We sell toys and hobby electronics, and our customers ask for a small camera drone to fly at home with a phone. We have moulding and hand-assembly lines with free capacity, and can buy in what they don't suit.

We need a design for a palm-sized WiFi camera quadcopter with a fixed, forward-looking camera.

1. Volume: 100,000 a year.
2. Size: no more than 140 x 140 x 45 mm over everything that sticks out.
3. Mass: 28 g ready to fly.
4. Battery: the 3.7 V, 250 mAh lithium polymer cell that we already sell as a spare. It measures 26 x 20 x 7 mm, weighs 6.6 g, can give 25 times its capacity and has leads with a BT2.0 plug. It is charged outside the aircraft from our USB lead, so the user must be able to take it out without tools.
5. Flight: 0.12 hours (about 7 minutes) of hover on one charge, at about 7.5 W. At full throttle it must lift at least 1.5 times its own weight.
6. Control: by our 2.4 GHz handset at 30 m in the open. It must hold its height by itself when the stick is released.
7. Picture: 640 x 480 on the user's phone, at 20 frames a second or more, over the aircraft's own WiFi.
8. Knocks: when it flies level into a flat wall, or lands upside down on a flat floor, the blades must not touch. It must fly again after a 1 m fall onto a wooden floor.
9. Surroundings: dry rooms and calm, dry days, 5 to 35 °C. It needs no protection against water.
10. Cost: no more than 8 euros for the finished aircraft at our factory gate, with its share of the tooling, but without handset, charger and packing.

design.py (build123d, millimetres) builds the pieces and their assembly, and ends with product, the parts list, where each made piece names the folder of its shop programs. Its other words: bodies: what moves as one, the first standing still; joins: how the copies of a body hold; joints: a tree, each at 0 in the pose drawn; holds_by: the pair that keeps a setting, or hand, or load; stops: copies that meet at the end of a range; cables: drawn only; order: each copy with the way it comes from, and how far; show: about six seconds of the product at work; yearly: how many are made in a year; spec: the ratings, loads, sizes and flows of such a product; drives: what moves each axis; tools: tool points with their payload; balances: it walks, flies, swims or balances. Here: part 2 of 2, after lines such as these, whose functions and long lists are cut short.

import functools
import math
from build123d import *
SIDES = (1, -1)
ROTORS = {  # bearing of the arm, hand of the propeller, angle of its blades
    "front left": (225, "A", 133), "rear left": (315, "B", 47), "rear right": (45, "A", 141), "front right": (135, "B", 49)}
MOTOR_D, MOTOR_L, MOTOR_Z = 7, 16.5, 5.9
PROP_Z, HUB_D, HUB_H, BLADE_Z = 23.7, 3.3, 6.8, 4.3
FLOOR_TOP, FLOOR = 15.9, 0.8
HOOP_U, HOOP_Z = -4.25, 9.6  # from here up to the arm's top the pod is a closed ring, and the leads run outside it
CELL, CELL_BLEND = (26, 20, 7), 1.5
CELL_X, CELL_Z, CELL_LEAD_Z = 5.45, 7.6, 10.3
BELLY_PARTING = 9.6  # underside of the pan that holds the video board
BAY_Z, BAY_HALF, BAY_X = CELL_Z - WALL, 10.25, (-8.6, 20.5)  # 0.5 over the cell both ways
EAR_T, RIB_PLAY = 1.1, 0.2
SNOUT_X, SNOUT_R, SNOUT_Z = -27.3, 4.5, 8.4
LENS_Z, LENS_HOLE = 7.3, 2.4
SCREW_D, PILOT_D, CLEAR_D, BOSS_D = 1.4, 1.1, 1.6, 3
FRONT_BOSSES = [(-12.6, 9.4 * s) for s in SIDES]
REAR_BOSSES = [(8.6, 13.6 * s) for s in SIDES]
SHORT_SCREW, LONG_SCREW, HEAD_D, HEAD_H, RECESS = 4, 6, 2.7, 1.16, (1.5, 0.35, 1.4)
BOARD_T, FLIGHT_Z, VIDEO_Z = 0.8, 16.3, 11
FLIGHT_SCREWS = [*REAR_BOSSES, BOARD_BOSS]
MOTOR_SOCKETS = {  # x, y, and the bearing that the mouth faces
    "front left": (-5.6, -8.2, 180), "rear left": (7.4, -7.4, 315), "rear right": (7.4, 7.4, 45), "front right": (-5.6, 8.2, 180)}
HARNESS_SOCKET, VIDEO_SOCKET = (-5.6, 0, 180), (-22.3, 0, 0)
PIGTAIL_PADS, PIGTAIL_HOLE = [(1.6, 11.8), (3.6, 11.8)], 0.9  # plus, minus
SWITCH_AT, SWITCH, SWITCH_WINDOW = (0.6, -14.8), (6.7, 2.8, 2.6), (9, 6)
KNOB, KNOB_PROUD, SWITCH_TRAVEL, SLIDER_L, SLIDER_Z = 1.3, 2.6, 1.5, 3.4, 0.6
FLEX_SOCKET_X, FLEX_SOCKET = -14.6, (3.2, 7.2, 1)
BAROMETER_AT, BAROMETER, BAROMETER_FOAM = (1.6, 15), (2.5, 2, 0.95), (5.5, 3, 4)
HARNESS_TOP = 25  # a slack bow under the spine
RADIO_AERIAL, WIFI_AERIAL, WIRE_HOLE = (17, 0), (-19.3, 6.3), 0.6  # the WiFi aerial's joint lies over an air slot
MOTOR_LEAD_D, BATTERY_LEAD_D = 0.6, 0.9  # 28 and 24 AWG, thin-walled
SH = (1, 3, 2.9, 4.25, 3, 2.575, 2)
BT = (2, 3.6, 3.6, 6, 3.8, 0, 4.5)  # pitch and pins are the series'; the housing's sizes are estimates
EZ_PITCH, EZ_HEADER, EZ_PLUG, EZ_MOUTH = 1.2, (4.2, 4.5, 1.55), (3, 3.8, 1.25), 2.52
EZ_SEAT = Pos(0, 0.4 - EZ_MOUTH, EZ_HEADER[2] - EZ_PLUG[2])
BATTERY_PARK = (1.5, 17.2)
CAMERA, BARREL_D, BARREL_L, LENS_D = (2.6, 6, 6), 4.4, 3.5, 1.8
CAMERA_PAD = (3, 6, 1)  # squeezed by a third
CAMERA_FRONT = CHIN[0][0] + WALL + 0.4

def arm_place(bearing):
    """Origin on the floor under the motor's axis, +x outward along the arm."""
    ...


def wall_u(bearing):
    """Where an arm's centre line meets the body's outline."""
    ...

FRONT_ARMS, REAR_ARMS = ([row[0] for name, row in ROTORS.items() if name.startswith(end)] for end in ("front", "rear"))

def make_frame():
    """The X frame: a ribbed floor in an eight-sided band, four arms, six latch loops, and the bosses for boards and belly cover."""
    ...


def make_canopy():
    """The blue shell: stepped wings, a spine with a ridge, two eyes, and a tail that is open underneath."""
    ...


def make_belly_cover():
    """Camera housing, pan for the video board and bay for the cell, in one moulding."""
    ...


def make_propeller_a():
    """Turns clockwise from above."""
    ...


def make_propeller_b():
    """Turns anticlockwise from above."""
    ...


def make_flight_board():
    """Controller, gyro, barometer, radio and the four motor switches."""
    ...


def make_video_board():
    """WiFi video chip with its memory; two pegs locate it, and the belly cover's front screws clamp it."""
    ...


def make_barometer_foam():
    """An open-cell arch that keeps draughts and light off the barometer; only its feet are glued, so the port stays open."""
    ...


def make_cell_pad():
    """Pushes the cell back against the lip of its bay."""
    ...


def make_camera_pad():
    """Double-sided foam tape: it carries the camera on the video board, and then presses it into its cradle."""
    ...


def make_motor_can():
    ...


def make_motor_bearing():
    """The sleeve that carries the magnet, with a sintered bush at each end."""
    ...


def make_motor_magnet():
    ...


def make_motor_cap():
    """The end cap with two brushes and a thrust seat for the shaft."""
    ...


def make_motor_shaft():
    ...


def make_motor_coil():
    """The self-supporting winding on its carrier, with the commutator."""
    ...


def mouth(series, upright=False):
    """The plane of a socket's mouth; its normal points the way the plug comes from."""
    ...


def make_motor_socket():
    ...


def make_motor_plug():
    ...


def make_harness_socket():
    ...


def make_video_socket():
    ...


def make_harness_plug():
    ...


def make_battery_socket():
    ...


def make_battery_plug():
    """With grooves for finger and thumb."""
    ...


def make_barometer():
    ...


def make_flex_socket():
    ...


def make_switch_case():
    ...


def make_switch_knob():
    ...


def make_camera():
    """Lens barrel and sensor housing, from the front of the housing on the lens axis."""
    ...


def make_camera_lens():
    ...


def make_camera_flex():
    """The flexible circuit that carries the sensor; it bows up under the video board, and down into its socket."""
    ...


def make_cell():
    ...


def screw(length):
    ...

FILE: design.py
def make_short_screw():
    return screw(SHORT_SCREW)


def make_long_screw():
    return screw(LONG_SCREW)


# ================================================================ Places
def on_board(spot, z):
    """A connector at (x, y, bearing of its mouth), on a board."""
    x, y, bearing = spot
    return Pos(x, y, z + BOARD_T) * Rot(0, 0, bearing + 90)


OVER = Rot(180, 0, 0)
AXES = {name: arm_place(row[0]).position for name, row in ROTORS.items()}
MOTORS = [Pos(*at) * Pos(0, 0, MOTOR_Z) for at in AXES.values()]
PROPS = {hand: [Pos(*AXES[name]) * Pos(0, 0, PROP_Z) * Rot(0, 0, row[2]) for name, row in ROTORS.items() if row[1] == hand] for hand in "AB"}
MOTOR_PLUGS = {name: on_board(spot, FLIGHT_Z) * EZ_SEAT for name, spot in MOTOR_SOCKETS.items()}
HARNESS_PLUGS = [on_board(HARNESS_SOCKET, FLIGHT_Z) * mouth(SH).location, on_board(VIDEO_SOCKET, VIDEO_Z) * mouth(SH, True).location]
BATTERY_PLUG = Plane((*BATTERY_PARK, FLOOR_TOP - FLOOR - (BT[0] + BT[1]) / 2), x_dir=(0, 0, 1), z_dir=(1, 0, 0)).location
BATTERY_SOCKET = BATTERY_PLUG * mouth(BT).location.inverse()
CAMERA_PLACE = Pos(CAMERA_FRONT, 0, LENS_Z)

if __name__ == "__main__":
    can, bearing, magnet, cap = make_motor_can(), make_motor_bearing(), make_motor_magnet(), make_motor_cap()
    shaft, coil, propeller_a, propeller_b = make_motor_shaft(), make_motor_coil(), make_propeller_a(), make_propeller_b()
    motor_socket, motor_plug, harness_plug = make_motor_socket(), make_motor_plug(), make_harness_plug()
    short_screw, long_screw = make_short_screw(), make_long_screw()
    assembly = Compound(children=[
        Location() * make_frame(),  # Frame-1
        Location() * make_canopy(),  # Canopy-1
        Location() * make_belly_cover(),  # Belly cover-1
        *[place * propeller_a for place in PROPS["A"]],  # Propeller A
        *[place * propeller_b for place in PROPS["B"]],  # Propeller B
        *[place * can for place in MOTORS],  # Motor can
        *[place * bearing for place in MOTORS],  # Motor bearing
        *[place * magnet for place in MOTORS],  # Motor magnet
        *[place * cap for place in MOTORS],  # Motor cap
        *[place * shaft for place in MOTORS],  # Motor shaft
        *[place * coil for place in MOTORS],  # Motor coil
        Pos(0, 0, FLIGHT_Z) * make_flight_board(),  # Flight board-1
        *[on_board(spot, FLIGHT_Z) * motor_socket for spot in MOTOR_SOCKETS.values()],  # Motor socket
        *[place * motor_plug for place in MOTOR_PLUGS.values()],  # Motor plug
        on_board(HARNESS_SOCKET, FLIGHT_Z) * make_harness_socket(),  # Harness socket-1
        BATTERY_SOCKET * make_battery_socket(),  # Battery socket-1
        Pos(*SWITCH_AT, FLIGHT_Z) * OVER * make_switch_case(),  # Switch case-1
        Pos(SWITCH_AT[0] + SWITCH_TRAVEL / 2, SWITCH_AT[1], FLIGHT_Z) * OVER * make_switch_knob(),  # Switch knob-1
        Pos(*BAROMETER_AT, FLIGHT_Z + BOARD_T) * make_barometer(),  # Barometer-1
        Pos(*BAROMETER_AT, FLIGHT_Z + BOARD_T) * Rot(90, 0, 0) * Pos(0, 0, -BAROMETER_FOAM[2] / 2) * make_barometer_foam(),  # Barometer foam-1
        Pos(0, 0, VIDEO_Z) * make_video_board(),  # Video board-1
        on_board(VIDEO_SOCKET, VIDEO_Z) * make_video_socket(),  # Video socket-1
        *[place * harness_plug for place in HARNESS_PLUGS],  # Harness plug
        Pos(FLEX_SOCKET_X, 0, VIDEO_Z) * OVER * make_flex_socket(),  # Flex socket-1
        CAMERA_PLACE * make_camera(),  # Camera-1
        CAMERA_PLACE * make_camera_lens(),  # Camera lens-1
        CAMERA_PLACE * make_camera_flex(),  # Camera flex-1
        Pos(CAMERA_FRONT + CAMERA[0] - CAMERA_PAD[0] / 2, 0, VIDEO_Z) * OVER * make_camera_pad(),  # Camera pad-1
        Pos(CELL_X, 0, CELL_Z) * make_cell(),  # Cell-1
        Plane.YZ.offset(BAY_X[0]).location * Pos(0, CELL_Z + CELL[2] / 2) * make_cell_pad(),  # Cell pad-1
        BATTERY_PLUG * make_battery_plug(),  # Battery plug-1
        *[Pos(*at, FLIGHT_Z + BOARD_T) * short_screw for at in FLIGHT_SCREWS],  # Short screw
        *[Pos(*at, BELLY_PARTING - EAR_T) * OVER * short_screw for at in REAR_BOSSES],  # Short screw
        *[Pos(*at, BELLY_PARTING) * OVER * long_screw for at in FRONT_BOSSES],  # Long screw
    ])


# ================================================================ Wiring
def wire(d, colour, corners):
    """A lead along straight runs, bent round each corner as widely as the runs allow."""
    corners = [Vector(p) for p in corners]
    runs = [b - a for a, b in zip(corners, corners[1:])]
    turns = [0, *(math.tan(math.radians(a.get_angle(b)) / 2) for a, b in zip(runs, runs[1:])), 0]
    through = [(corners[0], runs[0])]
    for k in range(1, len(runs)):
        radius = min(6 * d, *(0.97 * runs[i].length / (turns[i] + turns[i + 1]) for i in (k - 1, k)))
        through += [(corners[k] + run.normalized() * (s * radius * turns[k]), run) for run, s in ((runs[k - 1], -1), (runs[k], 1))]
    through.append((corners[-1], runs[-1]))
    return {"d": d, "finish": f"{colour} plastic", "through": [["airframe", list(p), list(way.normalized())] for p, way in through]}


def behind(place, x, distance=0, series=SH):
    """A point on the line of the lead that leaves a plug's pin at x."""
    return (place * Pos(x, 0, series[6] + distance)).position


def motor_leads():
    leads, rise = [], HOOP_U - 0.2 - MOTOR_LEAD_D / 2
    for name, (bearing, hand, _) in ROTORS.items():
        wall, place = wall_u(bearing), MOTOR_PLUGS[name]
        for s, colour in zip(SIDES, ("red", "blue") if hand == "A" else ("white", "black")):
            way = [(-0.6, MOTOR_Z), (-0.6, 3.9), (rise, 3.9), (rise, 13.4), (wall - 1.2, 13.4)]
            way += [(wall - 4.6, 17)] if bearing in FRONT_ARMS else []
            corners = [(arm_place(bearing) * Pos(u, 0.35 * s, z)).position for u, z in way]
            pin = [(place * Pos(s * EZ_PITCH / 2, -back, EZ_PLUG[2] / 2)).position for back in (3 if bearing in FRONT_ARMS else 5.4, 0)]
            leads.append(wire(MOTOR_LEAD_D, colour, corners + pin))
    return leads


def harness():
    start, end = behind(HARNESS_PLUGS[0], 0), behind(HARNESS_PLUGS[1], 0)
    way = [(start.X, start.Z), (start.X - 3, start.Z), (start.X - 3, HARNESS_TOP), (end.X, HARNESS_TOP), (end.X, end.Z)]
    return [wire(0.5, colour, [(x, (k - 1.5) * SH[0], z) for x, z in way]) for k, colour in enumerate(("red", "black", "yellow", "white"))]


def battery_leads():
    """The cell's own leads, round the mouth of its bay; and the pigtail, whose loop lets socket and plug be drawn out into free air."""
    leads, end, (x, y) = [], CELL_X + CELL[0] / 2, BATTERY_PARK
    for s, colour, pad in zip(SIDES, ("red", "black"), PIGTAIL_PADS):
        pin, z = behind(BATTERY_PLUG, s * BT[0] / 2, series=BT), CELL_LEAD_Z + s * 0.55
        round_the_bay = [(*at, z) for at in ((end, 7), (end + 3, 7), (end + 3, y), (pin.X + 5.5, y))]
        leads.append(wire(BATTERY_LEAD_D, colour, [*round_the_bay, pin + Vector(1.5, 0, 0), pin]))
        loop = [(*at, pin.Z) for at in (pad, (x - BT[3] - 3, pad[1]), (x - BT[3] - 3, y), (x - BT[3], y))]
        leads.append(wire(BATTERY_LEAD_D, colour, [(*pad, FLIGHT_Z), *loop]))
    return leads


def aerials():
    """Quarter-wave wires of 31 mm: the radio's lies in the tail, the WiFi one under the ridge."""
    (x, y), (wx, wy) = RADIO_AERIAL, WIFI_AERIAL
    return [wire(0.5, "grey", [(x, y, FLIGHT_Z + BOARD_T), (x, y, 25.8), (38.5, y, 30.2)]),
            wire(0.5, "black", [(wx, wy, VIDEO_Z + BOARD_T), (wx, 3.2, 16), (wx, 2.4, 25.2), (-2.5, 0, 27.5)])]


# ================================================================ Product
def copies(piece, count):
    return [f"{piece}-{k}" for k in range(1, count + 1)]


def bought(name, material, finish, grams):
    return {"bought": name, "material": material, "finish": finish, "grams": grams}


def out_of(place):
    """The way a plug is pulled."""
    return list((place * Pos(0, 0, 1)).position - place.position)


UP, DOWN = [0, 0, 1], [0, 0, -1]
MOTOR = "coreless DC motor 0716, 3.7 V 3 W, 40000 rpm without load, 0.8 mm shaft"
SLIDE_SWITCH = "slide switch SPDT 6 V 0.5 A, surface mount, with detent and four solder tabs"
CAMERA_MODULE = "camera module GC0310, 640 x 480, 2.8 V, 8-bit parallel, on a 19-way flexible circuit"
MOTOR_PARTS = ["Motor can", "Motor bearing", "Motor magnet", "Motor cap", "Motor shaft", "Motor coil"]
NUMBERED = list(enumerate(ROTORS, 1))
PROPELLER = {name: f"Propeller {ROTORS[name][1]}-{(k + 1) // 2}" for k, name in NUMBERED}
SPIN = {name: -1 if row[1] == "A" else 1 for name, row in ROTORS.items()}


def spin(*turns):
    return {f"{name} rotor": 360 * n * SPIN[name] for name, n in zip(ROTORS, turns)}


product = {
    "name": "WiFi camera quadcopter",
    "yearly": 100000,
    "balances": True,
    "pieces": {
        "Frame": {"folder": "frame", "material": "PP", "finish": "black plastic"},
        "Canopy": {"folder": "canopy", "material": "ABS", "finish": "#45b4f0 plastic"},
        "Belly cover": {"folder": "belly_cover", "material": "ABS", "finish": "black plastic"},
        "Propeller A": {"folder": "propeller_a", "material": "PA6", "finish": "#2e2e33 plastic"},
        "Propeller B": {"folder": "propeller_b", "material": "PA6", "finish": "#2e2e33 plastic"},
        "Flight board": {"folder": "flight_board", "material": "FR4", "finish": "green plastic"},
        "Video board": {"folder": "video_board", "material": "FR4", "finish": "blue plastic"},
        "Barometer foam": {"folder": "barometer_foam", "material": "foam", "finish": "dark grey foam"},
        "Cell pad": {"folder": "cell_pad", "material": "foam", "finish": "black foam"},
        "Camera pad": {"folder": "camera_pad", "material": "foam", "finish": "black foam"},
        "Motor can": bought(MOTOR, "steel", "nickel", 0.95),
        "Motor bearing": bought(MOTOR, "bronze", "brass", 0.25),
        "Motor magnet": bought(MOTOR, "steel", "steel", 0.9),
        "Motor cap": bought(MOTOR, "PA6", "black plastic", 0.07),
        "Motor shaft": bought(MOTOR, "steel", "steel", 0.08),
        "Motor coil": bought(MOTOR, "copper", "copper", 0.35),
        "Motor socket": bought("Molex Pico-EZmate socket 78171-0002, 3 A", "PA6", "black plastic", 0.04),
        "Motor plug": bought("Molex Pico-EZmate plug 78172-0002, 3 A", "PA6", "white plastic", 0.02),
        "Harness socket": bought("JST SH socket SM04B-SRSS-TB, 1 A", "PA6", "ivory plastic", 0.08),
        "Video socket": bought("JST SH socket BM04B-SRSS-TB, 1 A", "PA6", "ivory plastic", 0.08),
        "Harness plug": bought("JST SH plug SHR-04V-S, 1 A", "PA6", "white plastic", 0.05),
        "Battery socket": bought("battery socket BT2.0 on a pigtail, two round pins, 9 A", "PA6", "black plastic", 0.15),
        "Battery plug": bought("battery plug BT2.0, two poles, 9 A", "PA6", "black plastic", 0.12),
        "Flex socket": bought("FPC socket FH26-19S-0.3SHW", "PA6", "ivory plastic", 0.04),
        "Barometer": bought("pressure sensor BMP280, 3 V", "steel", "nickel", 0.01),  # a steel lid on laminate
        "Switch case": bought(SLIDE_SWITCH, "steel", "nickel", 0.12),
        "Switch knob": bought(SLIDE_SWITCH, "PA6", "black plastic", 0.02),
        "Camera": bought(CAMERA_MODULE, "PC", "black plastic", 0.19),
        "Camera lens": bought(CAMERA_MODULE, "acrylic", "clear", 0.01),
        "Camera flex": bought(CAMERA_MODULE, "copper", "#c8781e plastic", 0.05),  # copper tracks on polyimide
        "Cell": bought("lithium polymer cell 702026, 3.7 V 250 mAh 25C, with protection circuit and thermistor", "aluminium", "aluminium", 6.6),
        "Short screw": {"bought": f"TAPPING {SCREW_D}x{SHORT_SCREW}"},
        "Long screw": {"bought": f"TAPPING {SCREW_D}x{LONG_SCREW}"},
    },
    "bodies": {
        "airframe": ["Frame-1"],
        **{f"{name} propeller": [PROPELLER[name], f"Motor shaft-{k}", f"Motor coil-{k}"] for k, name in NUMBERED},
        "knob": ["Switch knob-1"],
    },
    "joins": [
        ["Canopy-1", "Frame-1", "snap"],
        ["Cell-1", "Belly cover-1", "snap"],
        ["Battery socket-1", "Frame-1", "snap"],
        *[[f"Motor can-{k}", "Frame-1", "press"] for k, _ in NUMBERED],  # on three crush ribs; a pin through the foot pushes the motor out
        *[[PROPELLER[name], f"Motor shaft-{k}", "press"] for k, name in NUMBERED],
        *[[part, "Flight board-1", "solder"] for part in [*copies("Motor socket", 4), "Harness socket-1", "Switch case-1", "Barometer-1"]],
        *[[part, "Video board-1", "solder"] for part in ["Video socket-1", "Flex socket-1"]],
        *[[f"Motor plug-{k}", f"Motor socket-{k}", "press"] for k, _ in NUMBERED],
        ["Harness plug-1", "Harness socket-1", "press"],
        ["Harness plug-2", "Video socket-1", "press"],
        ["Battery plug-1", "Battery socket-1", "press"],
        ["Camera flex-1", "Flex socket-1", "press"],  # the socket's flip lock clamps it
        ["Camera pad-1", "Video board-1", "glue"],
        ["Camera-1", "Camera pad-1", "glue"],
        ["Barometer foam-1", "Flight board-1", "glue"],
        ["Cell pad-1", "Belly cover-1", "glue"],
    ],
    "joints": [
        *[{"name": f"{name} rotor", "type": "hinge", "on": "airframe", "moves": f"{name} propeller",
           "at": [at.X, at.Y, MOTOR_Z + MOTOR_L], "axis": UP} for name, at in AXES.items()],
        {"name": "power", "type": "slide", "on": "airframe", "moves": "knob", "at": [*SWITCH_AT, FLIGHT_Z - SWITCH[2] / 2], "axis": [-1, 0, 0],
         "range": [0, SWITCH_TRAVEL], "holds_by": ["Switch case-1", "Switch knob-1"]},
    ],
    "stops": [{"joint": "power", "at": end, "between": ["Switch knob-1", "Switch case-1"]} for end in (0, SWITCH_TRAVEL)],
    # The motor gives 0.85 mN m an ampere, and its speed is that without load. A rotor hovers at 20000 rpm on 0.33 mN m and 0.45 A;
    # at full throttle it makes 27000 rpm on 0.6 mN m and lifts 14 g, so that the four lift 1.8 times the weight.
    "drives": [{"joint": f"{name} rotor", "by": [f"Motor can-{k}", f"Motor shaft-{k}"], "rated": 0.0004, "peak": 0.0006, "speed": 240000, "brake": False}
               for k, name in NUMBERED],
    "tools": [{"on": "Camera-1", "at": [SNOUT_X, 0, LENS_Z], "payload_kg": 0}],
    # Supply rails
    #   VBAT, 3.7 V, 2 A in hover, 3.8 A at full throttle and 4.8 A at most: cell, red and black leads, battery plug, socket and pigtail,
    #     5 A fuse F1 on the flight board. To charge the cell, socket and plug are drawn out of their clip and pulled apart between two hands.
    #   VSW, 3.7 V, 0.15 A, and 0.35 A while the WiFi sends: VBAT through the slide switch SW1. It feeds all logic,
    #     so with it off every gate is pulled low and the motors stop. The motors' current doesn't pass the switch.
    #   +3V0 of the flight board, 40 mA: regulator U5, for controller U1, gyro U2, barometer U3, radio U4 and the four LEDs.
    #   The video chip U1 takes VSW from the harness as it is, 0.08 A on average: it runs from 1.8 to 5.5 V on its own step-down converter.
    #   +2V8 of the video board, 30 mA: its regulator U2, for the camera, the flash memory U3 and the chip's ports; it holds down to 2.85 V at the cell.
    # Motors, 0.9 A at full throttle, without brake or encoder: MOSFETs Q1 to Q4 with flyback diodes, 3 A sockets J1 to J4, a pair of leads through each arm.
    # Each MOSFET stands on a 47 milliohm shunt, R41 to R44, which the controller reads in every pulse. It limits a motor to 1.1 A on average;
    # a blocked one (1.44 ohm) would draw 2.7 A from a full cell, and over 2 A for 0.1 s stops all four.
    # Red or white is plus; the white and black pair is soldered to its motor the other way round, for the other hand.
    # Gyro and barometer are on the controller's I2C bus and the radio on its SPI bus. The harness carries VSW, ground and the serial link.
    # The camera's lead is its own flexible circuit, which plugs into the video board. Each aerial is soldered at one end and free at the other.
    # There is no stop button: the firmware also cuts the motors on an overturn or when the signal is lost.
    "cables": [*motor_leads(), *harness(), *battery_leads(), *aerials()],
    "order": [
        {"put": ["Frame-1"]},
        # Motors and cell come with leads and plug, and the flight board with its pigtail. A motor's flat plug drops ahead of it through the foot;
        # the leads are drawn up the open groove and past the keeper, and the plug up through the floor. Plugs are listed where they are mated
        *[{"put": [f"{part}-{k}" for part in MOTOR_PARTS], "from": UP, "travel": 20} for k, _ in NUMBERED],
        {"group": "flight electronics", "steps": [
            {"put": ["Flight board-1"]},
            {"put": [*copies("Motor socket", 4), "Harness socket-1", "Barometer-1"], "from": UP, "travel": 8},
            {"put": ["Barometer foam-1"], "from": UP, "travel": 8},
            {"put": ["Switch case-1", "Switch knob-1"], "from": DOWN, "travel": 8}]},
        {"put": ["@flight electronics"], "from": UP, "travel": 30},
        {"put": copies("Short screw", 3), "from": UP, "travel": 12},
        {"put": copies("Motor plug", 4), "from": UP, "travel": 25},
        {"group": "video electronics", "steps": [
            {"put": ["Video board-1"]},
            {"put": ["Video socket-1"], "from": UP, "travel": 8},
            {"put": ["Flex socket-1", "Camera pad-1"], "from": DOWN, "travel": 8},
            {"put": ["Camera-1", "Camera lens-1", "Camera flex-1"], "path": [[-FLEX_SOCKET[0], 0, 0], [0, 0, -10]]}]},
        {"group": "belly", "steps": [
            {"put": ["Belly cover-1"]},
            {"put": ["Cell pad-1"], "from": [1, 0, 0], "travel": 32},
            {"put": ["@video electronics"], "from": UP, "travel": 15}]},
        {"put": ["@belly"], "from": DOWN, "travel": 20},
        {"put": ["Short screw-4", "Short screw-5", *copies("Long screw", 2)], "from": DOWN, "travel": 16},
        {"put": ["Harness plug-1"], "path": [[3.2 * c for c in out_of(HARNESS_PLUGS[0])], [0, 0, 25]]},
        {"put": ["Harness plug-2"], "from": UP, "travel": 12},
        {"put": ["Canopy-1"], "from": UP, "travel": 30},
        {"put": list(PROPELLER.values()), "from": UP, "travel": 18},
        {"put": ["Cell-1"], "from": [1, 0, 0], "travel": 50},
        {"group": "battery connector", "steps": [
            {"put": ["Battery socket-1"]},
            {"put": ["Battery plug-1"], "from": [1, 0, 0], "travel": 10}]},
        {"put": ["@battery connector"], "from": DOWN, "travel": 18},
    ],
    "show": [
        {"move": {"power": SWITCH_TRAVEL}, "seconds": 0.5},
        {"light": True, "seconds": 0.5},
        {"move": spin(2, 2, 2, 2), "seconds": 1.2},
        {"move": spin(7, 7, 7, 7), "seconds": 1.4, "steady": True},
        {"move": spin(10, 12, 12, 10), "seconds": 1.2, "steady": True},
        {"move": spin(15, 15, 17, 13), "seconds": 1.2, "steady": True},
    ],
    "spec": {"size": [125, 125, 40], "grams": 28, "volts": 3.7, "watts": 7.5, "run_hours": 0.12,
             "loads": [{"on": name, "newtons": 0.15, "way": UP} for name in PROPELLER.values()]},  # full thrust
}
